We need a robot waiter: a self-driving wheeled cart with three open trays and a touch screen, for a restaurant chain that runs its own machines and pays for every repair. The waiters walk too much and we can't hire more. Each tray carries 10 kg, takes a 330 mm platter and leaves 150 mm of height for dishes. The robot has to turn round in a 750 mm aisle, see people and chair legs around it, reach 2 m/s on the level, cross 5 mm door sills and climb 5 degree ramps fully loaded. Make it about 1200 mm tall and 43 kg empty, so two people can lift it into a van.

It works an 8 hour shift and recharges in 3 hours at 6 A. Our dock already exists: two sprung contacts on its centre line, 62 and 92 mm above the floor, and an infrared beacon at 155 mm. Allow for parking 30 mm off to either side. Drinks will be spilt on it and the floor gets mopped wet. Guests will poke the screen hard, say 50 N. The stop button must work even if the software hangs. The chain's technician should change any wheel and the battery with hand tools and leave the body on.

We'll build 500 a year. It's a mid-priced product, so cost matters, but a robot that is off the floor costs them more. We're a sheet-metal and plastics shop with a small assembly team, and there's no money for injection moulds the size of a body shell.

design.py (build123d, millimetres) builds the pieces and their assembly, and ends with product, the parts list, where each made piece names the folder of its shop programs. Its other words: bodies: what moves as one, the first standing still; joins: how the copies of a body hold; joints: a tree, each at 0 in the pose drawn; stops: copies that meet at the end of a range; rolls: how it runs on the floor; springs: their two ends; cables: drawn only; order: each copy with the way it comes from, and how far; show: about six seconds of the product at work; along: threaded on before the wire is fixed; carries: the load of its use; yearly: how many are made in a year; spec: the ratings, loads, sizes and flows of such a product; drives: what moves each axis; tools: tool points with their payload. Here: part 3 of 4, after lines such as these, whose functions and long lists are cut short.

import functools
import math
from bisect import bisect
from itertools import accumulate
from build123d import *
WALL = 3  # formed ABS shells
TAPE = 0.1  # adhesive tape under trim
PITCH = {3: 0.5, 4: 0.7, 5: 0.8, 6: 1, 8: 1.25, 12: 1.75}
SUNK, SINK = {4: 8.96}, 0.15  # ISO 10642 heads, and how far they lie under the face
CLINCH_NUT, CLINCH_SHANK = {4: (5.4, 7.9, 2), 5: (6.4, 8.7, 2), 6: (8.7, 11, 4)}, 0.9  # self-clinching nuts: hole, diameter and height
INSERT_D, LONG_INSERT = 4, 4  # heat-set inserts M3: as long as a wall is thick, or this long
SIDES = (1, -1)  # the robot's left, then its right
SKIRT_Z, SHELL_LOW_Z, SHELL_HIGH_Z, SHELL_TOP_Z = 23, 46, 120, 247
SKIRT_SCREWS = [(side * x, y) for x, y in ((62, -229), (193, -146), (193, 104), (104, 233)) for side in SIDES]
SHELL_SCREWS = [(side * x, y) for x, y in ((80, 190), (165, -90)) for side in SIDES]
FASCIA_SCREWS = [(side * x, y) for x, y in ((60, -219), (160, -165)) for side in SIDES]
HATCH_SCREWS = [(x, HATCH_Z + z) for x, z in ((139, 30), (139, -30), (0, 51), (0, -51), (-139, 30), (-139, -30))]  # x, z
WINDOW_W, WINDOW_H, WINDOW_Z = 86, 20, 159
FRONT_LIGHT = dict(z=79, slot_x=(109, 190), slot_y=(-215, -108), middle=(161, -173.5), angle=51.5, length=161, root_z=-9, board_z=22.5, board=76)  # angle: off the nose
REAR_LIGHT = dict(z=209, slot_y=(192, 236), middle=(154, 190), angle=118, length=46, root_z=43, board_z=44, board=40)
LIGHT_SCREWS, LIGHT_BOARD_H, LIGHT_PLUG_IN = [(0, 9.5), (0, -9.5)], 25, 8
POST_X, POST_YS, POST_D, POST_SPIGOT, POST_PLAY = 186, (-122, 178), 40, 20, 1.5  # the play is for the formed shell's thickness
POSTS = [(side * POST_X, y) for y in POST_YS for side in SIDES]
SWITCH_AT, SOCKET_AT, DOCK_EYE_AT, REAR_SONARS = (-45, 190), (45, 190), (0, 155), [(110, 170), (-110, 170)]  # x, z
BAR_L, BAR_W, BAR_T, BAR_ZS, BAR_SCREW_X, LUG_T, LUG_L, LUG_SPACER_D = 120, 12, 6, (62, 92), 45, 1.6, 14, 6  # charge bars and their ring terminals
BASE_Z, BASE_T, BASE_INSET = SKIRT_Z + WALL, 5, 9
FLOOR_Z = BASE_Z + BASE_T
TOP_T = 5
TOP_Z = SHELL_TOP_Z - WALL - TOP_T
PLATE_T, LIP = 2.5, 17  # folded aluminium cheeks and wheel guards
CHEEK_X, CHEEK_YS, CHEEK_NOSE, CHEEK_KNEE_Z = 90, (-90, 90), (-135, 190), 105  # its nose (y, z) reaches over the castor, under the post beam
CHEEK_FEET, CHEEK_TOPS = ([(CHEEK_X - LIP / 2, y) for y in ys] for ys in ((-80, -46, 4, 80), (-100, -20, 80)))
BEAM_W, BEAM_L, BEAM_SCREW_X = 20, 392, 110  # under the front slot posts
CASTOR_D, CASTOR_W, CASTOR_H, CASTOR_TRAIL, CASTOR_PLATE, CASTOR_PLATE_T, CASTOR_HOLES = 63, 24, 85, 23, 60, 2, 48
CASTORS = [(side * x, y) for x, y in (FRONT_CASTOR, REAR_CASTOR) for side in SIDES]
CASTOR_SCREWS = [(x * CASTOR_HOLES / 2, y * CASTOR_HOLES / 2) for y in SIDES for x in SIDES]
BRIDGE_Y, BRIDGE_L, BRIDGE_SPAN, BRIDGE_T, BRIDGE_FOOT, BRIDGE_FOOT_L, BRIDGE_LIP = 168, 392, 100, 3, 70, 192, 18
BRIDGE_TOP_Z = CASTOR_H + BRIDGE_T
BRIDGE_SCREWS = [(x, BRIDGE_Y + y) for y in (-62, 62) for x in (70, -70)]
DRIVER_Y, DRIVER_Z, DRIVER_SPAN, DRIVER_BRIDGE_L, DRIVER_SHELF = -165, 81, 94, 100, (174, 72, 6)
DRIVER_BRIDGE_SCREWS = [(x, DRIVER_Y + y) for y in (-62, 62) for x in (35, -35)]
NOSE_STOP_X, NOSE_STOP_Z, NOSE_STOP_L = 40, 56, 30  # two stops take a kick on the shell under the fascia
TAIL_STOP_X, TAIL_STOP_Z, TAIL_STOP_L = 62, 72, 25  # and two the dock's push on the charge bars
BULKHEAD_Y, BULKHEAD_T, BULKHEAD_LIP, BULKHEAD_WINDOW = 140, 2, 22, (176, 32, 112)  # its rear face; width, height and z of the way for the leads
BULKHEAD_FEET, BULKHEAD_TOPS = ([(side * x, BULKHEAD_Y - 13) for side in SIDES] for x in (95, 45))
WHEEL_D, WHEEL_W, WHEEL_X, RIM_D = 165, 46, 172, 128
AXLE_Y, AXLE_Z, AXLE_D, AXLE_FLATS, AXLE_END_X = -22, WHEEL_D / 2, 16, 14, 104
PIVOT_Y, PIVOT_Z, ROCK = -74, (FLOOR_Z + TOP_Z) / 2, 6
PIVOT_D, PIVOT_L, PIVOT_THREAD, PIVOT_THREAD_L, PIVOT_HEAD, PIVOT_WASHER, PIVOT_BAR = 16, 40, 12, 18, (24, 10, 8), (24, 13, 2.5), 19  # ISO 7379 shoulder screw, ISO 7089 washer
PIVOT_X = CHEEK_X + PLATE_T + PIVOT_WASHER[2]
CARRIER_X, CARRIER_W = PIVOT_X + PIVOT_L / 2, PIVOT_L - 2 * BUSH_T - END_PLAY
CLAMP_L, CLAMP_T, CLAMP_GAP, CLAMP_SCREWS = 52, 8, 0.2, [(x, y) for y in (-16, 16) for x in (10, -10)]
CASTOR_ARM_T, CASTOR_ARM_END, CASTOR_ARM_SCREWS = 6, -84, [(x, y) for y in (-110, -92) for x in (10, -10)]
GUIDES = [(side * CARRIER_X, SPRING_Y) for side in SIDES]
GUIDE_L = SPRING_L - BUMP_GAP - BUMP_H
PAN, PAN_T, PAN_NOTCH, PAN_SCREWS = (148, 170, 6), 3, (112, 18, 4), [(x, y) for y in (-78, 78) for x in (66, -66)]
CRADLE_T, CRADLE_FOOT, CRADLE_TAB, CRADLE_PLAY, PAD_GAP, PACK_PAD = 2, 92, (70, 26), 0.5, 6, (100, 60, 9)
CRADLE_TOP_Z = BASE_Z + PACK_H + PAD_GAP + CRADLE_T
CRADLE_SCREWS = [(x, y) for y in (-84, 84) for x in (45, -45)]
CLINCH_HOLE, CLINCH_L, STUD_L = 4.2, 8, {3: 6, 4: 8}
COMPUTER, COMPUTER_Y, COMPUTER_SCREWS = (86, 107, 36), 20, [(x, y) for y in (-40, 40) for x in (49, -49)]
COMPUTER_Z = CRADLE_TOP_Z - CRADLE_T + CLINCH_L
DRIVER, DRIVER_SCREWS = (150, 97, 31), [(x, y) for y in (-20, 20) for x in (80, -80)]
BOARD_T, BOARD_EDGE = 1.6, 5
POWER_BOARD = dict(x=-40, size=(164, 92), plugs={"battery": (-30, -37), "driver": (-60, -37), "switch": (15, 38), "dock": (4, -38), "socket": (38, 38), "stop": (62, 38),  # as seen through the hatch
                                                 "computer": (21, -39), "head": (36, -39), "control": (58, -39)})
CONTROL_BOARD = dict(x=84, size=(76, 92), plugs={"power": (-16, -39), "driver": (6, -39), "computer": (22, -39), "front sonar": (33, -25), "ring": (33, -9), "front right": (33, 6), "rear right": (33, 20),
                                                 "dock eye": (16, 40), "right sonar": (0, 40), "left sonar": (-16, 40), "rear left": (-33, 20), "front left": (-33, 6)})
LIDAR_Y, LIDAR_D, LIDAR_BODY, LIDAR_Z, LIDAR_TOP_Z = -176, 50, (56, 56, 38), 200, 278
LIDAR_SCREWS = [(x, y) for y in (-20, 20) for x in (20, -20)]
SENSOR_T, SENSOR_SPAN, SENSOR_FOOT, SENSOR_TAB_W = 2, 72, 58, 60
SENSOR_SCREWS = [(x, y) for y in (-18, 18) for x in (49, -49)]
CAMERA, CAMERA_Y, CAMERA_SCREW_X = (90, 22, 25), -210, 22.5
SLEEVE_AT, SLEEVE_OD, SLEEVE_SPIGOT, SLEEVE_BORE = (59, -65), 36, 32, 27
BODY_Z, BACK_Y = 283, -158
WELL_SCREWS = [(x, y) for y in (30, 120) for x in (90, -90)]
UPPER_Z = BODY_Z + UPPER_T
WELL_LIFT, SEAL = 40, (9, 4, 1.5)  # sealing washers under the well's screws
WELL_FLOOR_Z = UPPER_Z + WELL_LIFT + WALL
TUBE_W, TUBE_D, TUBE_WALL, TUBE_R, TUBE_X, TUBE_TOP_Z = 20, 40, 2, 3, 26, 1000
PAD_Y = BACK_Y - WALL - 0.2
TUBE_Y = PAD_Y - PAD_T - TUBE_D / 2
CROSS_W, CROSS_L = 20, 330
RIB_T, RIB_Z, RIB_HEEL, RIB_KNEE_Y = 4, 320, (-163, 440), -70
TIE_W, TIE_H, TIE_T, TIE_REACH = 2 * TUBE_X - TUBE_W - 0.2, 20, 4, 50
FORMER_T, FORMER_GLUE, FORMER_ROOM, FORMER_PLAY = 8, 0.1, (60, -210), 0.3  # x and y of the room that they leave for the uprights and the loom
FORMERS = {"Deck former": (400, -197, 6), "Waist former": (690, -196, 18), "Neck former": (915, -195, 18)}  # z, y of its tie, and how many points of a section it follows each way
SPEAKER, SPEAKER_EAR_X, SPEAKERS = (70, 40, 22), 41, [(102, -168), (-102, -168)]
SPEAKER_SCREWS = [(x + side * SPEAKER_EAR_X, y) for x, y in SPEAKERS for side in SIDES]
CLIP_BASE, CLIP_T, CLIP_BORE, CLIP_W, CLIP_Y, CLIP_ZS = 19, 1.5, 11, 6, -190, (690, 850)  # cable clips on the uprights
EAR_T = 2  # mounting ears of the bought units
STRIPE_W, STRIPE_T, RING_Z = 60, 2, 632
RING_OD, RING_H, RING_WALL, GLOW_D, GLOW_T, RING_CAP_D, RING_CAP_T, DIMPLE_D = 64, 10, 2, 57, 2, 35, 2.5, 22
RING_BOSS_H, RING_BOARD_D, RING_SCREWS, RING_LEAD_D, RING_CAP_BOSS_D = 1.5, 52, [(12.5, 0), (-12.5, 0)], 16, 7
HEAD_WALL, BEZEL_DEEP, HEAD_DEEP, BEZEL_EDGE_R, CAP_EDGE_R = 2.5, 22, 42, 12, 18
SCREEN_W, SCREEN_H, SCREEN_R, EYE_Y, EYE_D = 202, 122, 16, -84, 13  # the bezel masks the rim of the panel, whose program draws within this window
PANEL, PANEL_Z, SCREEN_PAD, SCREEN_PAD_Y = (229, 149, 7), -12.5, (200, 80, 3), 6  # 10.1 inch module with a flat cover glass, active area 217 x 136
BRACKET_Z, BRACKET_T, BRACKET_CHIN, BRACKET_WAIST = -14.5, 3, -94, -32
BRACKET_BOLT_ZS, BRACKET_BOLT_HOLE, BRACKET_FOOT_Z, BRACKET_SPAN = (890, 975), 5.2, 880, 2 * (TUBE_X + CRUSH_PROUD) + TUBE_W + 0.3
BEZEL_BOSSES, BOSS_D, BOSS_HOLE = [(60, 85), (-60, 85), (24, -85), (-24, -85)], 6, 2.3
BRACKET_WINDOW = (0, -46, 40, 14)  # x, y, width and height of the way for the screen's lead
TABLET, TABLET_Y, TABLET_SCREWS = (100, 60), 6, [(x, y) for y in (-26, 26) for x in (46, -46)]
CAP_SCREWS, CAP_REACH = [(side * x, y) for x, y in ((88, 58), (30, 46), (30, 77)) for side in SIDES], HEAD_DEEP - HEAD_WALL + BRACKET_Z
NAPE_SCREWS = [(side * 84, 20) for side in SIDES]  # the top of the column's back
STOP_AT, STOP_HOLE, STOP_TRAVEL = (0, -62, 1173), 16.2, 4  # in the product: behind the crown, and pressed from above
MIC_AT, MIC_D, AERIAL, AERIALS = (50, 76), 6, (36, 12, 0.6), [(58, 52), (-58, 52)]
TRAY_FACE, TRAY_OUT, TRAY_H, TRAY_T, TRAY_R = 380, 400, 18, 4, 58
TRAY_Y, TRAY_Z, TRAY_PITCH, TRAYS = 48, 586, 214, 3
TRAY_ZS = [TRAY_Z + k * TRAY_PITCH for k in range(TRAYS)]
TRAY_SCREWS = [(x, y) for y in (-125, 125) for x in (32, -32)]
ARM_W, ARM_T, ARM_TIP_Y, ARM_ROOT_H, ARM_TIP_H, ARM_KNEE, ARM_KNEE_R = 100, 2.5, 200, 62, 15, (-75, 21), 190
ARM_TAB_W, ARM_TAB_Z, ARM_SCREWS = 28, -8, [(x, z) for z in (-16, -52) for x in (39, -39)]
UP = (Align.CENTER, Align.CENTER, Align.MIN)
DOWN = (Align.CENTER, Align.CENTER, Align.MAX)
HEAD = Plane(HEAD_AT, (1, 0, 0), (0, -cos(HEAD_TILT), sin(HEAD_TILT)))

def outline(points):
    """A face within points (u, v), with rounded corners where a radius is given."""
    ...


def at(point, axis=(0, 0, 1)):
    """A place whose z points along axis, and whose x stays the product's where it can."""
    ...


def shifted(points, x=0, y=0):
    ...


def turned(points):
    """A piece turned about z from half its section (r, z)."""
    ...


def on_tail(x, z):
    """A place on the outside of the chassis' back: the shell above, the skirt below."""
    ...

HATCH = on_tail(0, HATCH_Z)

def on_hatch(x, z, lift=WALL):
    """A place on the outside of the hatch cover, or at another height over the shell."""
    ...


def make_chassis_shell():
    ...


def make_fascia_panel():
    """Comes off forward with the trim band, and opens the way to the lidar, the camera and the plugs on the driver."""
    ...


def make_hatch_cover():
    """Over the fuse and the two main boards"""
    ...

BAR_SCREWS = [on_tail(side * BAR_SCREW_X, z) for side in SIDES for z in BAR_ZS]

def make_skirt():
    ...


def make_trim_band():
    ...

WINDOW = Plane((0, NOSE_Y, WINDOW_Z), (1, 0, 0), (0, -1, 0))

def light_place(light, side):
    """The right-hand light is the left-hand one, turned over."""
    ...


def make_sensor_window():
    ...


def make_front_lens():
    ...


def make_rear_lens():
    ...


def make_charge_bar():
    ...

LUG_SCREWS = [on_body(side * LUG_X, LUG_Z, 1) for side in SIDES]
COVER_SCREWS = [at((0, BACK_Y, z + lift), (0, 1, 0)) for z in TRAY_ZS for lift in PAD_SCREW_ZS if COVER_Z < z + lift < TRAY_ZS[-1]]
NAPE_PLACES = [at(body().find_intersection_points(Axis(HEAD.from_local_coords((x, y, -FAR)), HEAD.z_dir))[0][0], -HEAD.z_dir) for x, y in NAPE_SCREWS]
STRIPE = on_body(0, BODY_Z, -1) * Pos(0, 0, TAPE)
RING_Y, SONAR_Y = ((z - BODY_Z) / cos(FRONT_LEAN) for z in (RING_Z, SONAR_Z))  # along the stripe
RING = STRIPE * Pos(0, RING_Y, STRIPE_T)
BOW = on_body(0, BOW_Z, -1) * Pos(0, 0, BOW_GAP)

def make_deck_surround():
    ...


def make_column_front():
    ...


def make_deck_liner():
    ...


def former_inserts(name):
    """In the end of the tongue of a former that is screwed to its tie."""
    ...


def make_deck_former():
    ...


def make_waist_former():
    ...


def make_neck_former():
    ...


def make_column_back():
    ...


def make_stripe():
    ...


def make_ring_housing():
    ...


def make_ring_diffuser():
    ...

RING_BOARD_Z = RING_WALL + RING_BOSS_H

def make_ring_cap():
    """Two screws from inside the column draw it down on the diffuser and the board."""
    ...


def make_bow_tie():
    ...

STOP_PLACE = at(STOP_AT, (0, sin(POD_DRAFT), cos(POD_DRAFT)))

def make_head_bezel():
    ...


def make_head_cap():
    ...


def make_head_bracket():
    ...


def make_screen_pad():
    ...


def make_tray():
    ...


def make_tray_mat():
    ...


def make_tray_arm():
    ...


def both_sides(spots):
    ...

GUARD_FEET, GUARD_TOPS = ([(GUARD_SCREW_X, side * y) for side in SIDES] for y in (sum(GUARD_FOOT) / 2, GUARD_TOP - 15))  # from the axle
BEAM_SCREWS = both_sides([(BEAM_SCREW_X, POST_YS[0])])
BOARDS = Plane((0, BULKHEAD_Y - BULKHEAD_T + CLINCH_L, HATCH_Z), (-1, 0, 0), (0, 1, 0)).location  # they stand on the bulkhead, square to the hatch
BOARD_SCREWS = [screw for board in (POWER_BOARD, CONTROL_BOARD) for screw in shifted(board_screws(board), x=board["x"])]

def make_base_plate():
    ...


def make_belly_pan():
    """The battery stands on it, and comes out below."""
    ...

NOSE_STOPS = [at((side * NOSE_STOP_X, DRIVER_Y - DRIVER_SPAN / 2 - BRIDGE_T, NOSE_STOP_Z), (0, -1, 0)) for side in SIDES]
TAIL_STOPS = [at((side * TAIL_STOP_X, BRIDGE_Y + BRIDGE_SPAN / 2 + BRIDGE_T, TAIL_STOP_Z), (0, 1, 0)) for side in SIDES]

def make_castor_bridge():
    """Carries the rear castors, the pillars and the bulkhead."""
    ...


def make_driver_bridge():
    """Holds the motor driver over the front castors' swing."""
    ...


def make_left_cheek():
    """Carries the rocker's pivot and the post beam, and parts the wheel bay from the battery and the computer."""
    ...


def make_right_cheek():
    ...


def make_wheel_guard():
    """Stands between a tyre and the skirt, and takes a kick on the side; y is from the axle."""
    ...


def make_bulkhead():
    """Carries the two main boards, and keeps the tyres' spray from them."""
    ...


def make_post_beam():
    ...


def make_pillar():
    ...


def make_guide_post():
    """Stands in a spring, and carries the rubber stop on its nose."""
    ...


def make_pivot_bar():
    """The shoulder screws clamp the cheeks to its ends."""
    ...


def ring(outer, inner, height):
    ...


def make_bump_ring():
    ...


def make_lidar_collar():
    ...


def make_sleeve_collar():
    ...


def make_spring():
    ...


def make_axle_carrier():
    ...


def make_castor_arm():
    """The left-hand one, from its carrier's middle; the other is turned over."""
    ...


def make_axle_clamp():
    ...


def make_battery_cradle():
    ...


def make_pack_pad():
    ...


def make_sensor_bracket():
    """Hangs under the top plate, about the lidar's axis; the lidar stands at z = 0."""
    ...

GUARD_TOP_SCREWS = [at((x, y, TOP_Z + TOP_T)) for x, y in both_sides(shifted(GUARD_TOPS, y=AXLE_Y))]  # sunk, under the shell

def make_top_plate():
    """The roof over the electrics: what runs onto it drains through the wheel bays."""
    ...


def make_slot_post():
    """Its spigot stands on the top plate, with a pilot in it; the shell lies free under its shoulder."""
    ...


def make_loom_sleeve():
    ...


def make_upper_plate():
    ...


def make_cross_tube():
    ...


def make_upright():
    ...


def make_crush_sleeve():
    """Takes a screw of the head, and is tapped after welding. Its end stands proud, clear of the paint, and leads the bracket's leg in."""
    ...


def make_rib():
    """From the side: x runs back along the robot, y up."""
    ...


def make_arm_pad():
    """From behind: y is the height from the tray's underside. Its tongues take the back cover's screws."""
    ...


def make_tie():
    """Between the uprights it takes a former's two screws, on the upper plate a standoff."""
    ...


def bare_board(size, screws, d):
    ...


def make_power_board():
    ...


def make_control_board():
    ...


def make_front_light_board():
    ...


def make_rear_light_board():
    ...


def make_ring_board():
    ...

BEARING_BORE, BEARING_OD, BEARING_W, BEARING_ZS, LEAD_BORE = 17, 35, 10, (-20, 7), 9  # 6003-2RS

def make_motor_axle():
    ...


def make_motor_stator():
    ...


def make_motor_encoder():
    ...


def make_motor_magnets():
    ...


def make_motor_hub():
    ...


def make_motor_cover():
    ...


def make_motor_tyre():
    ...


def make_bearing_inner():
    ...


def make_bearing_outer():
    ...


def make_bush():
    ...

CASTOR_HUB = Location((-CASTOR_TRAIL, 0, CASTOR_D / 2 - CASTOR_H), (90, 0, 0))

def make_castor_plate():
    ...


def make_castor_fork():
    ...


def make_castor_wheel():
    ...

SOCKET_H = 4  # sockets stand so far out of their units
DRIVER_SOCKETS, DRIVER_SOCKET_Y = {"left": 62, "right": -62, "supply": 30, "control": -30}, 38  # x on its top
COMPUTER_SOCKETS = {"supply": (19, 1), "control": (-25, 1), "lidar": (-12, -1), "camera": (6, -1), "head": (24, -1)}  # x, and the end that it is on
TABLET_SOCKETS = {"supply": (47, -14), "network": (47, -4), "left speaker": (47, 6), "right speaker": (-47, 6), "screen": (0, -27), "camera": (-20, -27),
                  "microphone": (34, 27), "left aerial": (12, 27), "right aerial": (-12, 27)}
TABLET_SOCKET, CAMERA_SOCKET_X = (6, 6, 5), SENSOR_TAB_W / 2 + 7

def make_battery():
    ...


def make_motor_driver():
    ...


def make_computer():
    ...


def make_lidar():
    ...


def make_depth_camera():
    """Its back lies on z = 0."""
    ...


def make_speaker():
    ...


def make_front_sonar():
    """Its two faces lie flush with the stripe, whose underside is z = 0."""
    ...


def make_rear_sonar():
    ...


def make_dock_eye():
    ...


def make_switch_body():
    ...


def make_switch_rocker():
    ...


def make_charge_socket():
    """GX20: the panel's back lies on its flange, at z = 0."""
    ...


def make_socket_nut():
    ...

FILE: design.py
def make_ring_terminal():
    with BuildPart() as lug:
        with BuildSketch():
            add(outline([(-4, -4, 3.9), (4, -4), (7, -2), (8, -2), (8, 2), (7, 2), (4, 4), (-4, 4, 3.9)]))
            Circle(4.3 / 2, mode=Mode.SUBTRACT)
        extrude(amount=LUG_T)
        with BuildSketch(Plane.YZ.offset(7)):
            with Locations((0, 2.1)):
                Circle(2.05)
        extrude(amount=LUG_L - 7)
    return lug.part


def make_terminal_spacer():
    """Carries the screw's load and the charging current through the skirt."""
    return ring(LUG_SPACER_D, 4.2, WALL)


def make_cable_clip():
    with BuildPart() as clip:
        Box(CLIP_BASE, CLIP_BASE, CLIP_T, align=UP)
        with BuildSketch(Plane.XZ):
            with Locations((0, CLIP_T + CLIP_BORE / 2 + 0.5)):
                Circle(CLIP_BORE / 2 + CLIP_T)
                Circle(CLIP_BORE / 2, mode=Mode.SUBTRACT)
        extrude(amount=CLIP_W / 2, both=True)
    return clip.part


# ---------------------------------------------------------------- bought: in the head

def make_touch_screen():
    with BuildPart() as screen:
        with Locations((0, 0, PANEL_Z)):
            Box(*PANEL, align=UP)
        with Locations((*BRACKET_WINDOW[:2], PANEL_Z)):
            Box(24, 6, 1.5, align=DOWN)
    return screen.part


def make_head_camera():
    with BuildPart() as camera:
        with Locations((0, 0, BRACKET_Z)):
            Box(30, 14, -BRACKET_Z - HEAD_WALL, align=UP)
        add(turned([(0, -HEAD_WALL), (EYE_D / 2 - 0.1, -HEAD_WALL), (EYE_D / 2 - 0.1, -0.4), (EYE_D / 2 - 2, -0.4), (2.5, -1.8), (0, -1.2)]))
    return camera.part


def make_screen_computer():
    """Its parts face +z."""
    with BuildPart() as board:
        add(bare_board(TABLET, TABLET_SCREWS, 3.2))
        with Locations((0, 0, BOARD_T)):
            Box(36, 30, 1.5, align=UP)
            with GridLocations(4, 0, 9, 1):  # the processor's heat sink
                Box(1.5, 30, 7, align=UP)
        with Locations(*[(x, -y, BOARD_T) for x, y in TABLET_SOCKETS.values()]):
            Box(*TABLET_SOCKET, align=UP)
    return board.part


def make_microphone():
    return turned([(0, 0), (MIC_D / 2, 0), (MIC_D / 2, 2.7, 0.25), (0, 2.7)])


def make_aerial():
    with BuildPart() as aerial:
        Box(*AERIAL, align=UP)
    return aerial.part


def make_stop_body():
    return turned([(0, -9.5), (8, -9.5), (8, 0), (10, 0), (10, 5, 1.2), (6.7, 5), (6.7, 0), (0, 0)])


def make_stop_head():
    return turned([(0, STOP_TRAVEL), (6.55, STOP_TRAVEL), (6.55, 13), (15, 13, 1.5), (15, 27, 7), (0, 27)])


def make_stop_nut():
    with BuildPart() as nut:
        add(ring(20, 16, 4))
        with PolarLocations(10, 12):
            Cylinder(1, 4, align=UP, mode=Mode.SUBTRACT)
    return nut.part


def make_stop_contacts():
    with BuildPart() as contacts:
        with Locations((0, 0, -9.5)):
            Box(20, 20, 6, align=DOWN)
            with GridLocations(8.8, 0, 2, 1):
                Box(8.5, 17.8, 18.5, align=DOWN)
            with GridLocations(8.8, 13.3, 2, 2):
                Box(2.8, 0.5, 24.5, align=DOWN)
    return contacts.part


# ---------------------------------------------------------------- bought: fasteners

HEADS = {  # diameter and height of the head, and its key
    "ISO7380": {3: (5.7, 1.65, 2), 4: (7.6, 2.2, 2.5), 5: (9.5, 2.75, 3), 6: (10.5, 3.3, 4)},
    "ISO4762": {6: (10, 6, 5), 8: (13, 8, 6)},
    "ISO10642": {4: (8.96, 2.48, 2.5)},
    "TAPPING": {2.2: (4.2, 1.83, 1.5), 2.9: (5.5, 2.41, 2)},
}


def make_screw(name):
    """A screw by its standard's name; z = 0 under its head, or on top of a countersunk one."""
    standard, size = name.split()
    d, length = (float(number) for number in size.lstrip("M").split("x"))
    across_head, high, key = HEADS[standard][d]
    r, head = d / 2, across_head / 2
    top = {"ISO7380": [(r, 0), (head, 0), (head, 0.15 * high), (0.85 * head, 0.55 * high), (0.42 * head + 0.3, high), (0, high)],
           "ISO4762": [(r, 0), (head, 0), (head, 0.9 * high), (0.9 * head, high), (0, high)],
           "ISO10642": [(r, -high), (head, 0), (0, 0)],
           "TAPPING": [(r, 0), (head, 0), (head, 0.55 * high), (0.65 * head, high), (0, high)]}[standard]
    tip = [(0.2 * r, -length), (r, 0.8 * d - length)] if standard == "TAPPING" else [(0.8 * r, -length), (r, 0.1 * d - length)]
    with BuildPart() as screw:
        add(turned([(0, -length), *tip, *top]))
        with BuildSketch(Plane.XY.offset(top[-1][1])):
            RegularPolygon(key / 2, 6, major_radius=False)
        extrude(amount=-0.55 * high, mode=Mode.SUBTRACT)
    return screw.part


def make_shoulder_screw():
    """Its shoulder's end lies on z = 0."""
    (head, high, key), r, thread_r = PIVOT_HEAD, (PIVOT_D - 0.03) / 2, PIVOT_THREAD / 2  # h8
    with BuildPart() as screw:
        add(turned([(0, -PIVOT_THREAD_L), (thread_r - 1, -PIVOT_THREAD_L), (thread_r, 1 - PIVOT_THREAD_L), (thread_r, -4), (4.8, -4), (4.8, 0), (r - 0.5, 0), (r, 0.5), (r, PIVOT_L - 2), (r - 0.5, PIVOT_L - 2),
                    (r - 0.5, PIVOT_L), (head / 2, PIVOT_L), (head / 2, PIVOT_L + high - 1), (head / 2 - 1, PIVOT_L + high), (0, PIVOT_L + high)]))
        with BuildSketch(Plane.XY.offset(PIVOT_L + high)):
            RegularPolygon(key / 2, 6, major_radius=False)
        extrude(amount=-6.6, mode=Mode.SUBTRACT)
    return screw.part


def make_pivot_washer():
    return ring(*PIVOT_WASHER)


def make_sealing_washer():
    return ring(*SEAL)


STANDOFF_FLATS = {3: 5.5, 4: 7}


def make_standoff(d, length):
    with BuildPart() as standoff:
        with BuildSketch():
            RegularPolygon(STANDOFF_FLATS[d] / 2, 6, major_radius=False, rotation=30)
        extrude(amount=length)
        Cylinder(d / 2, STUD_L[d], align=DOWN)
        with Locations((0, 0, length)):
            Cylinder(d / 2, STUD_L[d], align=DOWN, mode=Mode.SUBTRACT)
    return standoff.part


def make_clinch_standoff(length):
    return ring(CLINCH_HOLE, 3, length)

def make_clinch_nut(d):
    """Its body stands on z = 0."""
    shank, body_d, height = CLINCH_NUT[d]
    return turned([(d / 2, -CLINCH_SHANK), (shank / 2, -CLINCH_SHANK), (shank / 2, 0), (body_d / 2, 0), (body_d / 2, height), (d / 2, height)])


def make_insert(length):
    return turned([(3 / 2, -length), (INSERT_D / 2, -length), (INSERT_D / 2, 0), (3 / 2, 0)])


# ---------------------------------------------------------------- places

OVER = Rot(180, 0, 0)
WHEELS = [at((side * WHEEL_X, AXLE_Y, AXLE_Z), (side, 0, 0)) for side in SIDES]
CASTOR_PLACES = [Location((x, y, CASTOR_H), (0, 0, -90)) for x, y in CASTORS]
BEARINGS = [wheel * Pos(0, 0, z) for wheel in WHEELS for z in BEARING_ZS]
PIVOTS = [at((side * PIVOT_X, PIVOT_Y, PIVOT_Z), (side, 0, 0)) for side in SIDES]
BUSHES = [at((side * (CARRIER_X + way * CARRIER_W / 2), PIVOT_Y, PIVOT_Z), (side * way, 0, 0)) for side in SIDES for way in SIDES]
GUIDE_PLACES = [place for x, y in GUIDES for place in (Pos(x, y, TOP_Z) * OVER, Pos(x, y, FLOOR_Z))]  # on each side the upper one, then the lower
CASTOR_ARMS = [Location((side * CARRIER_X, 0, CASTOR_H + CASTOR_ARM_T / 2), (0, 90 - 90 * side, 0)) for side in SIDES]
GUARDS = [Location((0, AXLE_Y, 0), (0, 0, 90 - 90 * side)) for side in SIDES]
CLAMP_Z = AXLE_Z - AXLE_FLATS / 2 - CLAMP_T
DRIVER_PLACE, COMPUTER_PLACE, LIDAR_PLACE = Pos(0, DRIVER_Y, DRIVER_Z), Pos(0, COMPUTER_Y, COMPUTER_Z), Pos(0, LIDAR_Y, LIDAR_Z)
CAMERA_PLACE = at((0, CAMERA_Y, WINDOW_Z), (0, -1, 0))
FRONT_BOARDS, REAR_BOARDS = ([light_place(light, side) * Pos(0, 0, light["board_z"] - BOARD_T) for side in SIDES] for light in (FRONT_LIGHT, REAR_LIGHT))
INSIDE = Pos(0, 0, -WALL) * OVER  # from a place on a shell's outside to its inner face
TERMINALS = [place * INSIDE for place in BAR_SCREWS[:2]]
TIE_STANDOFFS = [place * Pos(0, 0, -WALL - TIE_REACH) for place in LUG_SCREWS]
TIES = [at((0, y, z), (0, 1, 0)) for z, y, _ in FORMERS.values()] + [place * Pos(0, 0, -TIE_T) for place in TIE_STANDOFFS]
FORMER_PLACES = {name: Pos(0, 0, z - FORMER_T / 2) for name, (z, _, _) in FORMERS.items()}
SCREWED_FORMERS = ("Waist former", "Neck former")
FORMER_INSERTS = [FORMER_PLACES[name] * place for name in SCREWED_FORMERS for place in former_inserts(name)]
RING_BOARD = RING * Pos(0, 0, RING_BOARD_Z)
RING_INSERTS = [RING_BOARD * Pos(x, y, BOARD_T) * OVER for x, y in RING_SCREWS]
CLIPS = [at((side * (TUBE_X + TUBE_W / 2), CLIP_Y, z), (side, 0, 0)) for side in SIDES for z in CLIP_ZS]
SONAR_PLACE = STRIPE * Pos(0, SONAR_Y)
HEAD_PLACE = HEAD.location
TABLET_PLACE = HEAD_PLACE * Pos(0, TABLET_Y, BRACKET_Z - CLINCH_L) * OVER
MIC_PLACE = HEAD_PLACE * Pos(*MIC_AT, HEAD_WALL - HEAD_DEEP + 0.2) * OVER
AERIAL_PLACES = [HEAD_PLACE * Pos(x, y, HEAD_WALL - HEAD_DEEP) for x, y in AERIALS]


def level(spots, z, base=Location()):
    return [base * Pos(x, y, z) for x, y in spots]


def under(spots, z, base=Location()):
    return [place * OVER for place in level(spots, z, base)]


CASTOR_NUTS = [place for spot in CASTORS[2:] for place in level(shifted(CASTOR_SCREWS, *spot), BRIDGE_TOP_Z)]
WALL_NUTS = [place for feet, low, tops, t in [*(([(side * x, y) for x, y in CHEEK_FEET], FLOOR_Z, [(side * x, y) for x, y in CHEEK_TOPS], PLATE_T) for side in SIDES), (BULKHEAD_FEET, BRIDGE_TOP_Z, BULKHEAD_TOPS, BULKHEAD_T)]
             for place in level(feet, low + t) + under(tops, TOP_Z - t)]
SMALL_NUTS = [*under(DRIVER_SCREWS, -BRIDGE_T, DRIVER_PLACE), *(place for z in TRAY_ZS for place in under(shifted(TRAY_SCREWS, y=TRAY_Y), z - ARM_T)),
              *(place * Pos(0, 0, -TOP_T - PLATE_T) * OVER for place in GUARD_TOP_SCREWS)]
SCREWS = {  # what they hold: standard, places. Machine screws go in with medium thread locker, except in and under plastics, where they have a nylon patch.
    "castors": ("ISO7380 M6x10", [place for spot in CASTORS for place in under(shifted(CASTOR_SCREWS, *spot), CASTOR_H - CASTOR_PLATE_T)]),
    "castor arms": ("ISO7380 M6x16", [place for side in SIDES for place in under(shifted(CASTOR_ARM_SCREWS, x=side * CARRIER_X), CASTOR_H)]),
    "bridges": ("ISO7380 M5x8", level(BRIDGE_SCREWS + DRIVER_BRIDGE_SCREWS, FLOOR_Z + BRIDGE_T)),
    "arms": ("ISO7380 M6x10", [at((x, PAD_Y + ARM_T, z + lift), (0, 1, 0)) for z in TRAY_ZS for x, lift in ARM_SCREWS]),
    "pillars": ("ISO7380 M6x16", under(POSTS[2:], CASTOR_H)),
    "guide feet": ("ISO7380 M6x16", under(GUIDES, BASE_Z)),
    "guide tops": ("ISO7380 M6x16", level(GUIDES, TOP_Z + TOP_T)),
    "cheek feet": ("ISO7380 M5x10", under(both_sides(CHEEK_FEET), BASE_Z)),
    "bulkhead feet": ("ISO7380 M5x8", under(BULKHEAD_FEET, CASTOR_H)),
    "guard feet": ("ISO7380 M5x8", level(both_sides(shifted(GUARD_FEET, y=AXLE_Y)), FLOOR_Z + PLATE_T)),
    "post beam": ("ISO7380 M5x16", level(BEAM_SCREWS, TOP_Z + TOP_T)),
    "top plate": ("ISO7380 M5x10", level(both_sides(CHEEK_TOPS) + BULKHEAD_TOPS, TOP_Z + TOP_T)),
    "guard tops": ("ISO10642 M4x10", [place * Pos(0, 0, -SINK) for place in GUARD_TOP_SCREWS]),
    "clamps": ("ISO7380 M6x20", [place for side in SIDES for place in under(shifted(CLAMP_SCREWS, side * CARRIER_X, AXLE_Y), CLAMP_Z)]),  # 3 N m
    "frame": ("ISO4762 M8x60", level(POSTS, UPPER_Z)),
    "cradle": ("ISO7380 M5x8", level(CRADLE_SCREWS, FLOOR_Z + CRADLE_T)),
    "belly pan": ("ISO7380 M5x8", under(PAN_SCREWS, BASE_Z - PAN_T)),
    "head": ("ISO7380 M5x16", [at((side * (BRACKET_SPAN / 2 + BRACKET_T), TUBE_Y, z), (side, 0, 0)) for side in SIDES for z in BRACKET_BOLT_ZS]),
    "driver": ("ISO7380 M4x8", level(DRIVER_SCREWS, EAR_T, DRIVER_PLACE)),
    "sensor bracket": ("ISO7380 M4x8", under(shifted(SENSOR_SCREWS, y=LIDAR_Y), TOP_Z - SENSOR_T)),
    "skirt": ("ISO7380 M4x8", under(SKIRT_SCREWS, SKIRT_Z)),
    "chassis shell": ("ISO7380 M4x8", level(SHELL_SCREWS, SHELL_TOP_Z)),
    "fascia": ("ISO7380 M4x8", level(FASCIA_SCREWS, SHELL_TOP_Z)),
    "column back": ("ISO7380 M4x8", COVER_SCREWS),
    "bars": ("ISO7380 M4x8", [place * INSIDE for place in BAR_SCREWS[2:]]),
    "terminals": ("ISO7380 M4x10", [place * Pos(0, 0, LUG_T) for place in TERMINALS]),
    "trays": ("ISO10642 M4x10", [place for z in TRAY_ZS for place in level(shifted(TRAY_SCREWS, y=TRAY_Y), z + TRAY_T - SINK)]),
    "formers": ("ISO7380 M3x8", [place * Pos(0, 0, TIE_T) for place in FORMER_INSERTS]),
    "nape": ("ISO7380 M3x8", [place * Pos(0, 0, 0.1) for place in NAPE_PLACES]),
    "lugs": ("ISO7380 M3x8", LUG_SCREWS),
    "well": ("ISO7380 M4x10", level(WELL_SCREWS, WELL_FLOOR_Z + SEAL[2])),
    "head cap": ("ISO7380 M3x8", under(CAP_SCREWS, -HEAD_DEEP, HEAD_PLACE)),
    "hatch": ("ISO7380 M3x6", [on_hatch(*spot) for spot in HATCH_SCREWS]),
    "boards": ("ISO7380 M3x6", level(BOARD_SCREWS, BOARD_T, BOARDS)),
    "computer": ("ISO7380 M3x6", level(COMPUTER_SCREWS, EAR_T, COMPUTER_PLACE)),
    "lidar": ("ISO7380 M3x6", under(LIDAR_SCREWS, -SENSOR_T, LIDAR_PLACE)),
    "camera": ("ISO7380 M3x6", under([(side * CAMERA_SCREW_X, 0) for side in SIDES], -SENSOR_T, CAMERA_PLACE)),
    "speakers": ("ISO7380 M3x6", level(SPEAKER_SCREWS, UPPER_Z + EAR_T)),
    "tablet": ("ISO7380 M3x6", level(TABLET_SCREWS, BOARD_T, TABLET_PLACE)),
    "bezel": ("TAPPING 2.9x13", under(BEZEL_BOSSES, BRACKET_Z - BRACKET_T, HEAD_PLACE)),
    "ring": ("ISO7380 M3x14", under(RING_SCREWS, -STRIPE_T - TAPE - WALL - 0.25, RING)),  # the column is bowed there
    "lights": ("TAPPING 2.2x6.5", [place for board in FRONT_BOARDS + REAR_BOARDS for place in under(LIGHT_SCREWS, 0, board)]),
}
SCREW_KINDS = {"ISO7380": "Button screw", "ISO4762": "Cap screw", "ISO10642": "Countersunk screw", "TAPPING": "Tapping screw"}


def screw_name(standard):
    kind, size = standard.split()
    return f"{SCREW_KINDS[kind]} {size}"


def screw_places(standard):
    return [place for kind, places in SCREWS.values() if kind == standard for place in places]


def screws(key):
    """The copies that hold one thing."""
    standard, before = SCREWS[key][0], list(SCREWS)[:list(SCREWS).index(key)]
    first = 1 + sum(len(SCREWS[k][1]) for k in before if SCREWS[k][0] == standard)
    return copies(screw_name(standard), *range(first, first + len(SCREWS[key][1])))


def copies(name, *numbers):
    return [f"{name}-{n}" for n in numbers]


if __name__ == "__main__":
    pillar, guide, bump, spring, guard = make_pillar(), make_guide_post(), make_bump_ring(), make_spring(), make_wheel_guard()
    carrier, castor_arm, clamp, bush, slot_post = make_axle_carrier(), make_castor_arm(), make_axle_clamp(), make_bush(), make_slot_post()
    shoulder_screw, pivot_washer, seal = make_shoulder_screw(), make_pivot_washer(), make_sealing_washer()
    axle, stator, encoder, magnets = make_motor_axle(), make_motor_stator(), make_motor_encoder(), make_motor_magnets()
    hub, hub_cover, tyre, inner, outer = make_motor_hub(), make_motor_cover(), make_motor_tyre(), make_bearing_inner(), make_bearing_outer()
    castor_plate, fork, castor_wheel = make_castor_plate(), make_castor_fork(), make_castor_wheel()
    front_lens, rear_lens, front_board, rear_board = make_front_lens(), make_rear_lens(), make_front_light_board(), make_rear_light_board()
    bar, terminal, rear_sonar, speaker, aerial = make_charge_bar(), make_ring_terminal(), make_rear_sonar(), make_speaker(), make_aerial()
    cross_tube, upright, crush_sleeve, rib, pad, tie = make_cross_tube(), make_upright(), make_crush_sleeve(), make_rib(), make_arm_pad(), make_tie()
    arm, tray, mat = make_tray_arm(), make_tray(), make_tray_mat()
    well_standoff, shell_standoff, nose_stop, tail_stop = make_standoff(4, WELL_LIFT), make_standoff(3, TIE_REACH), make_standoff(3, NOSE_STOP_L), make_standoff(3, TAIL_STOP_L)
    short_clinch, long_clinch = make_clinch_standoff(CLINCH_L), make_clinch_standoff(CAP_REACH)
    large_nut, wall_nut, small_nut = make_clinch_nut(6), make_clinch_nut(5), make_clinch_nut(4)
    insert, long_insert, lug_spacer, clip = make_insert(WALL), make_insert(LONG_INSERT), make_terminal_spacer(), make_cable_clip()
    screw = {standard: make_screw(standard) for standard in {standard for standard, _ in SCREWS.values()}}
    assembly = Compound(children=[
        Pos(0, 0, BASE_Z) * make_base_plate(),  # Base plate-1
        Location() * make_castor_bridge(),  # Castor bridge-1
        Location() * make_driver_bridge(),  # Driver bridge-1
        Location() * make_left_cheek(),  # Left cheek-1
        Location() * make_right_cheek(),  # Right cheek-1
        Location() * make_bulkhead(),  # Bulkhead-1
        *[place * guard for place in GUARDS],  # Wheel guard
        Pos(0, POST_YS[0], TOP_Z - BEAM_W / 2) * make_post_beam(),  # Post beam-1
        *[place * castor_plate for place in CASTOR_PLACES],  # Castor plate
        *[place * fork for place in CASTOR_PLACES],  # Castor fork
        *[place * CASTOR_HUB * castor_wheel for place in CASTOR_PLACES],  # Castor wheel
        *[place * pillar for place in level(POSTS[2:], BRIDGE_TOP_Z)],  # Pillar
        *[place * guide for place in GUIDE_PLACES],  # Guide post
        *[place * Pos(0, 0, GUIDE_L) * bump for place in GUIDE_PLACES],  # Bump ring
        *[place * spring for place in GUIDE_PLACES],  # Spring
        at((-CHEEK_X, PIVOT_Y, PIVOT_Z), (1, 0, 0)) * Rot(0, 0, 30) * make_pivot_bar(),  # Pivot bar-1
        *[place * OVER * pivot_washer for place in PIVOTS],  # Pivot washer
        *[place * shoulder_screw for place in PIVOTS],  # Shoulder screw
        *[Pos(side * CARRIER_X, 0, 0) * carrier for side in SIDES],  # Axle carrier
        *[place * castor_arm for place in CASTOR_ARMS],  # Castor arm
        *[Pos(side * CARRIER_X, AXLE_Y, CLAMP_Z) * clamp for side in SIDES],  # Axle clamp
        *[place * bush for place in BUSHES],  # Guide bush
        *[place * axle for place in WHEELS],  # Motor axle
        *[place * stator for place in WHEELS],  # Motor stator
        *[place * encoder for place in WHEELS],  # Motor encoder
        *[place * magnets for place in WHEELS],  # Motor magnets
        *[place * hub for place in WHEELS],  # Motor hub
        *[place * hub_cover for place in WHEELS],  # Motor cover
        *[place * tyre for place in WHEELS],  # Tyre
        *[place * inner for place in BEARINGS],  # Hub bearing inner ring
        *[place * outer for place in BEARINGS],  # Hub bearing outer ring
        Pos(0, 0, BASE_Z) * make_battery(),  # Battery pack-1
        Pos(0, 0, BASE_Z - PAN_T) * make_belly_pan(),  # Belly pan-1
        Pos(0, 0, FLOOR_Z) * make_battery_cradle(),  # Battery cradle-1
        Pos(0, 0, CRADLE_TOP_Z - CRADLE_T - PACK_PAD[2]) * make_pack_pad(),  # Pack pad-1
        COMPUTER_PLACE * make_computer(),  # Navigation computer-1
        DRIVER_PLACE * make_motor_driver(),  # Motor driver-1
        BOARDS * Pos(POWER_BOARD["x"], 0) * make_power_board(),  # Power board-1
        BOARDS * Pos(CONTROL_BOARD["x"], 0) * make_control_board(),  # Control board-1
        Pos(0, 0, TOP_Z) * make_top_plate(),  # Top plate-1
        LIDAR_PLACE * make_sensor_bracket(),  # Sensor bracket-1
        LIDAR_PLACE * make_lidar(),  # Lidar-1
        CAMERA_PLACE * make_depth_camera(),  # Depth camera-1
        Location() * make_skirt(),  # Skirt-1
        *[on_tail(0, z) * bar for z in BAR_ZS],  # Charge bar
        *[place * Rot(0, 0, 180) * terminal for place in TERMINALS],  # Ring terminal
        *[place * OVER * lug_spacer for place in TERMINALS],  # Terminal spacer
        Location() * make_chassis_shell(),  # Chassis shell-1
        Location() * make_fascia_panel(),  # Fascia panel-1
        HATCH * make_hatch_cover(),  # Hatch cover-1
        Location() * make_trim_band(),  # Trim band-1
        WINDOW.location * make_sensor_window(),  # Sensor window-1
        *[light_place(FRONT_LIGHT, side) * front_lens for side in SIDES],  # Front lens
        *[light_place(REAR_LIGHT, side) * rear_lens for side in SIDES],  # Rear lens
        *[place * front_board for place in FRONT_BOARDS],  # Front light board
        *[place * rear_board for place in REAR_BOARDS],  # Rear light board
        *[on_hatch(*spot) * rear_sonar for spot in REAR_SONARS],  # Rear sonar
        on_hatch(*DOCK_EYE_AT) * make_dock_eye(),  # Dock receiver-1
        on_hatch(*SWITCH_AT) * make_switch_body(),  # Main switch body-1
        on_hatch(*SWITCH_AT) * make_switch_rocker(),  # Main switch rocker-1
        on_hatch(*SOCKET_AT) * Pos(0, 0, -WALL) * make_charge_socket(),  # Charge socket-1
        on_hatch(*SOCKET_AT) * make_socket_nut(),  # Socket nut-1
        *[place * slot_post for place in level(POSTS, SHELL_TOP_Z)],  # Slot post
        Pos(*SLEEVE_AT, TOP_Z + TOP_T) * make_loom_sleeve(),  # Loom sleeve-1
        Pos(*SLEEVE_AT, TOP_Z + TOP_T) * make_sleeve_collar(),  # Sleeve collar-1
        Pos(0, LIDAR_Y, TOP_Z + TOP_T) * make_lidar_collar(),  # Lidar collar-1
        Pos(0, 0, BODY_Z) * make_upper_plate(),  # Upper plate-1
        *[at((-CROSS_L / 2, y, UPPER_Z + CROSS_W / 2), (1, 0, 0)) * cross_tube for y in POST_YS],  # Cross tube
        *[Pos(side * TUBE_X, TUBE_Y, UPPER_Z) * upright for side in SIDES],  # Upright
        *[at((side * (TUBE_X - TUBE_W / 2), TUBE_Y, z), (side, 0, 0)) * crush_sleeve for side in SIDES for z in BRACKET_BOLT_ZS],  # Crush sleeve
        *[at((side * (TUBE_X + (TUBE_W + RIB_T) / 2) - RIB_T / 2, 0, 0), (1, 0, 0)) * rib for side in SIDES],  # Rib
        *[at((0, PAD_Y, z), (0, -1, 0)) * pad for z in TRAY_ZS],  # Arm pad
        *[place * tie for place in TIES],  # Tie
        *[place * clip for place in CLIPS],  # Cable clip
        *[place * speaker for place in level(SPEAKERS, UPPER_Z)],  # Speaker
        Location() * make_deck_liner(),  # Deck liner-1
        Location() * make_deck_surround(),  # Deck surround-1
        Location() * make_column_front(),  # Column front-1
        FORMER_PLACES["Deck former"] * make_deck_former(),  # Deck former-1
        FORMER_PLACES["Waist former"] * make_waist_former(),  # Waist former-1
        FORMER_PLACES["Neck former"] * make_neck_former(),  # Neck former-1
        Location() * make_column_back(),  # Column back-1
        SONAR_PLACE * make_front_sonar(),  # Front sonar-1
        STRIPE * make_stripe(),  # Stripe-1
        RING * make_ring_housing(),  # Ring housing-1
        RING_BOARD * make_ring_board(),  # Ring light board-1
        RING * Pos(0, 0, RING_H - GLOW_T) * make_ring_diffuser(),  # Ring diffuser-1
        RING * Pos(0, 0, RING_H) * make_ring_cap(),  # Ring cap-1
        BOW * make_bow_tie(),  # Bow tie-1
        HEAD_PLACE * make_head_bezel(),  # Head bezel-1
        HEAD_PLACE * make_touch_screen(),  # Touch screen-1
        HEAD_PLACE * Pos(0, SCREEN_PAD_Y, BRACKET_Z) * make_screen_pad(),  # Screen pad-1
        HEAD_PLACE * Pos(0, EYE_Y) * make_head_camera(),  # Head camera-1
        HEAD_PLACE * make_head_bracket(),  # Head bracket-1
        TABLET_PLACE * make_screen_computer(),  # Screen computer-1
        Location() * make_head_cap(),  # Head cap-1
        MIC_PLACE * make_microphone(),  # Microphone-1
        *[place * aerial for place in AERIAL_PLACES],  # Aerial
        STOP_PLACE * make_stop_body(),  # Stop button body-1
        STOP_PLACE * make_stop_head(),  # Stop button head-1
        STOP_PLACE * Pos(0, 0, -HEAD_WALL) * OVER * make_stop_nut(),  # Stop button nut-1
        STOP_PLACE * make_stop_contacts(),  # Stop button contacts-1
        *[Pos(0, 0, z) * arm for z in TRAY_ZS],  # Tray arm
        *[Pos(0, TRAY_Y, z) * tray for z in TRAY_ZS],  # Tray
        *[Pos(0, TRAY_Y, z + TRAY_T) * mat for z in TRAY_ZS],  # Tray mat
        *[place * well_standoff for place in level(WELL_SCREWS, UPPER_Z)],  # Well standoff
        *[place * shell_standoff for place in TIE_STANDOFFS],  # Shell standoff
        *[place * seal for place in level(WELL_SCREWS, WELL_FLOOR_Z)],  # Sealing washer
        *[place * nose_stop for place in NOSE_STOPS],  # Nose stop
        *[place * tail_stop for place in TAIL_STOPS],  # Tail stop
        *[place * short_clinch for place in level(COMPUTER_SCREWS, -CLINCH_L, COMPUTER_PLACE) + level(TABLET_SCREWS, -CLINCH_L, TABLET_PLACE) + level(BOARD_SCREWS, -CLINCH_L, BOARDS)],  # Short clinch standoff
        *[place * long_clinch for place in under(CAP_SCREWS + NAPE_SCREWS, BRACKET_Z, HEAD_PLACE)],  # Long clinch standoff
        *[place * large_nut for place in CASTOR_NUTS],  # Clinch nut M6
        *[place * wall_nut for place in WALL_NUTS],  # Clinch nut M5
        *[place * small_nut for place in SMALL_NUTS],  # Clinch nut M4
        *[on_hatch(*spot, 0) * insert for spot in HATCH_SCREWS],  # Insert
        *[place * long_insert for place in FORMER_INSERTS + RING_INSERTS],  # Long insert
        *[place * screw["ISO4762 M8x60"] for place in screw_places("ISO4762 M8x60")],  # Cap screw M8x60
        *[place * screw["ISO7380 M6x20"] for place in screw_places("ISO7380 M6x20")],  # Button screw M6x20
        *[place * screw["ISO7380 M6x16"] for place in screw_places("ISO7380 M6x16")],  # Button screw M6x16
        *[place * screw["ISO7380 M6x10"] for place in screw_places("ISO7380 M6x10")],  # Button screw M6x10
        *[place * screw["ISO7380 M5x16"] for place in screw_places("ISO7380 M5x16")],  # Button screw M5x16
        *[place * screw["ISO7380 M5x10"] for place in screw_places("ISO7380 M5x10")],  # Button screw M5x10
        *[place * screw["ISO7380 M5x8"] for place in screw_places("ISO7380 M5x8")],  # Button screw M5x8
        *[place * screw["ISO7380 M4x10"] for place in screw_places("ISO7380 M4x10")],  # Button screw M4x10
        *[place * screw["ISO7380 M4x8"] for place in screw_places("ISO7380 M4x8")],  # Button screw M4x8
        *[place * screw["ISO7380 M3x14"] for place in screw_places("ISO7380 M3x14")],  # Button screw M3x14
        *[place * screw["ISO7380 M3x8"] for place in screw_places("ISO7380 M3x8")],  # Button screw M3x8
        *[place * screw["ISO7380 M3x6"] for place in screw_places("ISO7380 M3x6")],  # Button screw M3x6
        *[place * screw["ISO10642 M4x10"] for place in screw_places("ISO10642 M4x10")],  # Countersunk screw M4x10
        *[place * screw["TAPPING 2.9x13"] for place in screw_places("TAPPING 2.9x13")],  # Tapping screw 2.9x13
        *[place * screw["TAPPING 2.2x6.5"] for place in screw_places("TAPPING 2.2x6.5")],  # Tapping screw 2.2x6.5
    ])


# ---------------------------------------------------------------- pieces

WHITE, GREY, BLACK, CYAN = "#f4f4f2 plastic", "#3c3d40 plastic", "#1b1b1d plastic", "#1fe4ec plastic"
STEEL, STRONG_STEEL, ALUMINIUM, SHEET_ALUMINIUM, BLACK_METAL = "mild steel S235", "structural steel S355", "aluminium 6061-T6", "aluminium 5052-H32", "black anodised"

MADE = {  # material, finish
    "Base plate": (STEEL, "zinc steel"), "Belly pan": (STEEL, "zinc steel"), "Castor bridge": (STEEL, "zinc steel"), "Battery cradle": (STEEL, "zinc steel"), "Sensor bracket": (STEEL, "zinc steel"),
    "Driver bridge": (STEEL, "zinc steel"), "Post beam": (ALUMINIUM, "aluminium"), **dict.fromkeys(("Left cheek", "Right cheek", "Wheel guard", "Bulkhead"), (SHEET_ALUMINIUM, "aluminium")),
    "Pillar": (ALUMINIUM, "aluminium"), "Guide post": (ALUMINIUM, "aluminium"), "Bump ring": ("rubber", "black rubber"), "Spring": ("spring steel", "blackened steel"),
    "Pivot bar": ("free-cutting steel 11SMnPb30", "zinc steel"), "Castor arm": (STEEL, "zinc steel"), **dict.fromkeys(("Lidar collar", "Sleeve collar"), ("rubber EPDM", "black rubber")),
    "Axle carrier": (ALUMINIUM, "aluminium"), "Axle clamp": (STRONG_STEEL, "zinc steel"), "Pack pad": ("foam", "black foam"), "Top plate": (SHEET_ALUMINIUM, BLACK_METAL),
    "Slot post": (ALUMINIUM, BLACK_METAL), "Loom sleeve": ("acetal (POM)", BLACK),
    "Upper plate": (STEEL, "black paint"), "Cross tube": (STEEL, "black paint"), "Upright": (STEEL, "black paint"), "Crush sleeve": (STEEL, "black paint"),
    "Rib": (STEEL, "black paint"), "Arm pad": (STEEL, "black paint"), "Tie": (STEEL, "black paint"),
    "Skirt": ("ABS", BLACK), "Chassis shell": ("ABS", WHITE), "Fascia panel": ("ABS", WHITE), "Hatch cover": ("ABS", WHITE), "Trim band": ("ABS", "#a9abae paint"),
    "Sensor window": ("PC", BLACK),  # a grade that is black to the eye and clear to the camera's infrared
    "Front lens": ("PC", CYAN), "Rear lens": ("PC", CYAN), "Ring diffuser": ("acrylic", CYAN),
    "Charge bar": ("brass C260", "nickel"), "Deck liner": ("ABS", GREY), "Deck surround": ("ABS", WHITE), "Column front": ("ABS", WHITE), "Column back": ("ABS", GREY),
    **dict.fromkeys(FORMERS, ("ABS", WHITE)), "Stripe": ("acrylic", BLACK), "Ring housing": ("ABS", BLACK), "Ring cap": ("ABS", BLACK), "Bow tie": ("ABS", BLACK),
    "Head bezel": ("ABS", BLACK), "Head cap": ("ABS", WHITE), "Head bracket": (STRONG_STEEL, "zinc steel"), "Screen pad": ("foam", "black foam"),
    "Tray arm": (STRONG_STEEL, "#4a4b4e paint"), "Tray": ("ABS", BLACK), "Tray mat": ("silicone", "black rubber"),
    "Power board": ("FR4", "green"), "Control board": ("FR4", "green"), "Front light board": ("FR4", "white"), "Rear light board": ("FR4", "white"), "Ring light board": ("FR4", "white"),
}
HUB_MOTOR = "brushless hub servo motor 6.5 inch, 24 V 150 W, with Hall sensors and 1024 line encoder"
CASTOR = "swivel castor with a 63 mm rubber wheel, plate 60 x 60, 85 high, for 50 kg"
STOP_BUTTON = "latching emergency stop button, hole 16.2, head 30, twist release, 2 NC 5 A"
MAIN_SWITCH = "round rocker switch, hole 20, 3 mm panel, on-off, 10 A 30 V DC"
CHARGE_SOCKET = "GX20 charging socket for a 3 mm panel, 2 pins, 10 A"


def bought(name, material, finish, grams, *threads):
    return {"bought": name, "material": material, "finish": finish, "grams": grams, **({"threads": list(threads)} if threads else {})}


def thread(male, d, pitch, z0, z1, x=0, y=0):
    return {"male": male, "d": d, "pitch": pitch, "from": [x, y, z0], "to": [x, y, z1]}


def standoff(d, length, grams):
    stud = STUD_L[d]
    return bought(f"male-female hexagon standoff M{d} x {length} + {stud}, {STANDOFF_FLATS[d]} across flats, brass", "brass", "brass", grams, thread(True, d, PITCH[d], 0, -stud), thread(False, d, PITCH[d], length, length - stud))


BOUGHT = {
    "Motor axle": bought(HUB_MOTOR, "steel", "steel", 125),
    "Motor stator": bought(HUB_MOTOR, "electrical steel and copper", "copper", 1050),
    "Motor encoder": bought(HUB_MOTOR, "glass epoxy board", "green", 8),
    "Motor magnets": bought(HUB_MOTOR, "neodymium", "nickel", 180),
    "Motor hub": bought(HUB_MOTOR, "aluminium with a steel ring", "black paint", 690),
    "Motor cover": bought(HUB_MOTOR, "aluminium", "black paint", 125),
    "Tyre": bought(HUB_MOTOR, "rubber", "black rubber", 420),
    "Hub bearing inner ring": bought(HUB_MOTOR, "bearing steel", "steel", 12),
    "Hub bearing outer ring": bought(HUB_MOTOR, "bearing steel", "steel", 27),
    "Guide bush": bought("flanged composite bush 16 x 18 x 12, flange 24", "mild steel strip with sintered bronze and PTFE lining", "tin-plated steel", 6.3),
    "Shoulder screw": bought("shoulder screw 16 x 40, M12, ISO 7379, 12.9", "alloy steel 12.9", "blackened steel", 108, thread(True, PIVOT_THREAD, PITCH[PIVOT_THREAD], -4, -PIVOT_THREAD_L)),  # 50 N m
    "Pivot washer": {"bought": f"ISO7089 M{PIVOT_THREAD}"},
    "Sealing washer": bought("sealing washer M4, 9 x 1.5, stainless steel with a bonded EPDM face", "stainless steel", "steel", 0.4),
    "Castor plate": bought(CASTOR, "zinc steel", "zinc steel", 86),
    "Castor fork": bought(CASTOR, "zinc steel", "zinc steel", 125),
    "Castor wheel": bought(CASTOR, "rubber", "grey", 62),
    "Battery pack": bought("lithium-ion battery pack 7S6P, 25.9 V 15 Ah, with protection board and thermistor", "PVC", "blue plastic", 2300),
    "Motor driver": bought("two-channel servo driver for hub motors, 24 V 15 A, 30 A peak, CAN, quick-stop input, 8 W", "aluminium", BLACK_METAL, 430),
    "Navigation computer": bought("fanless ARM navigation computer 12 V 7 W", "aluminium", "aluminium", 410),
    "Lidar": bought("360 degree lidar, 25 m, 5 V 2 W, USB", "PC", BLACK, 190, *(thread(False, 3, PITCH[3], 0, 6, x, y) for x, y in LIDAR_SCREWS)),
    "Depth camera": bought("depth camera 90 x 25 x 22, 5 V 2 W, USB", "aluminium", BLACK_METAL, 75, *(thread(False, 3, PITCH[3], 0, 6, side * CAMERA_SCREW_X) for side in SIDES)),
    "Front sonar": bought("ultrasonic range sensor, two heads, 5 V 0.1 W, RS485", "ABS", "#2c2c2f plastic", 12),
    "Rear sonar": bought("ultrasonic range sensor in an 18 mm snap-in sleeve, 5 V 0.1 W, RS485", "TPE", BLACK, 8),
    "Dock receiver": bought("infrared dock receiver in a 12 mm snap-in sleeve, 5 V 0.01 W", "TPE", BLACK, 3),
    "Main switch body": bought(MAIN_SWITCH, "pa6", BLACK, 4.1),
    "Main switch rocker": bought(MAIN_SWITCH, "pc", BLACK, 1.6),
    "Charge socket": bought(CHARGE_SOCKET, "zinc alloy, nickel plated", "nickel", 19, thread(True, 20, 1, 0, 13)),
    "Socket nut": bought(CHARGE_SOCKET, "brass, nickel plated", "nickel", 2.4, thread(False, 20, 1, 0, 2)),
    "Ring terminal": bought("bare ring terminal 2.5 mm2, M4", "copper, tinned", "tin", 1.2),
    "Terminal spacer": bought("spacer sleeve 6 x 4.2 x 3, brass", "brass", "brass", 0.4),
    "Cable clip": bought("self-adhesive cable clip for bundles to 11 mm, base 19 x 19", "pa6", "white plastic", 1),
    "Speaker": bought("boxed loudspeaker 70 x 40 x 22, 4 ohm 3 W", "ABS", BLACK, 55),
    "Touch screen": bought("10.1 inch touch screen 1280 x 800, LVDS, 3 W", "glass", "#e9e9ec plastic", 420),
    "Head camera": bought("camera module 1080p, 5 V 0.5 W, USB", "ABS", "#2c2c2f plastic", 8),
    "Screen computer": bought("Android single-board computer with heat sink, amplifier and Wi-Fi, 12 V 4 W", "glass epoxy board", "green", 60),
    "Microphone": bought("electret microphone 6 x 2.7 with lead", "aluminium", "black", 0.25),
    "Aerial": bought("self-adhesive film aerial 2.4 and 5 GHz", "polyimide", BLACK, 0.5),
    "Stop button body": bought(STOP_BUTTON, "pa6", BLACK, 5, thread(True, 16, 1, -9.5, -0.5)),
    "Stop button head": bought(STOP_BUTTON, "pa6", "red plastic", 6),
    "Stop button nut": bought(STOP_BUTTON, "pa6", "grey plastic", 1.5, thread(False, 16, 1, 0, 4)),
    "Stop button contacts": bought(STOP_BUTTON, "pa6", "grey plastic", 5),
    "Well standoff": standoff(4, WELL_LIFT, 14.2), "Shell standoff": standoff(3, TIE_REACH, 11.1), "Nose stop": standoff(3, NOSE_STOP_L, 6.7), "Tail stop": standoff(3, TAIL_STOP_L, 5.6),
    "Short clinch standoff": {"bought": f"STANDOFF M3x{CLINCH_L}"}, "Long clinch standoff": {"bought": f"STANDOFF M3x{CAP_REACH:g}"},
    **{f"Clinch nut M{d}": {"bought": f"CLINCH M{d}"} for d in CLINCH_NUT}, "Insert": {"bought": f"INSERT M3x{WALL}"}, "Long insert": {"bought": f"INSERT M3x{LONG_INSERT}"},
    **{screw_name(standard): {"bought": standard} for standard, _ in SCREWS.values()},
}


# ---------------------------------------------------------------- cables

SLEEVE_LANE_R, RISER_Y, DRIVER_LANE_Z, LIGHT_LANE = 7.5, 108, 180, (80, 204, -150)  # x, z, and the y at which it turns out
LANES = {"stop": (57, -198), "supply": (47, -198), "network": (52, -192), "sonar": (44, -212), "ring": (58, -206), "left speaker": (52, -203), "right speaker": (-52, -203)}  # x, y beside the uprights
HEAD_LANES = {"supply": 60, "network": 68, "left speaker": 75, "stop": 82, "right speaker": -75}  # x behind the screen
BUNDLE, GATHER, CLIP_X = (52, -197), 0.5, TUBE_X + TUBE_W / 2 + CLIP_T + CLIP_BORE / 2 + 0.5  # the middle of the lanes, and how closely the clips gather them


def spot(place, x=0, y=0, z=0):
    return (place * Pos(x, y, z)).position


def lead_out(place, x, y, z, *reaches):
    """A lead's end on a place, and points straight out along its z."""
    return [spot(place, x, y, z + reach) for reach in (0, *reaches)]


def plug(board, name, y):
    """From a plug on a main board straight back to a y."""
    u, v = board["plugs"][name]
    start = spot(BOARDS, board["x"] + u, v, BOARD_T)
    return [start, Vector(start.X, y, start.Z)]


def forward(board, name, y, x, z):
    """From a plug, and through the bulkhead's window at x and z."""
    return [*plug(board, name, y), (x, y, z), (x, RISER_Y, z)]


def to_column(board, name, y, x, z, lane, height):
    """The same, then up, under the top plate to the loom sleeve, and into a lane."""
    return [*forward(board, name, y, x, z), (x, RISER_Y, height), *up_sleeve(lane, height)]


def into_driver(name, z=DRIVER_LANE_Z):
    end = spot(DRIVER_PLACE, DRIVER_SOCKETS[name], DRIVER_SOCKET_Y, DRIVER[2] + SOCKET_H)
    return [(end.X, end.Y, z), end]


def into_computer(name, reach=19):
    x, end = COMPUTER_SOCKETS[name]
    return [spot(COMPUTER_PLACE, x, end * (COMPUTER[1] / 2 + SOCKET_H + out), COMPUTER[2] / 2) for out in (reach, 0)]


def over_bar(name, z):
    """Down behind the pivot bar into the computer's front."""
    corner, end = into_computer(name)
    return [(corner.X, corner.Y, z), corner, end]


def into_tablet(name, reach):
    x, y = TABLET_SOCKETS[name]
    u, v = (math.copysign(1, x), 0) if abs(x) > TABLET[0] / 2 - TABLET_SOCKET[0] else (0, math.copysign(1, y))
    return [spot(TABLET_PLACE, x + u * out, -y - v * out, BOARD_T + TABLET_SOCKET[2] / 2) for out in (TABLET_SOCKET[0] / 2 + reach, TABLET_SOCKET[0] / 2)]
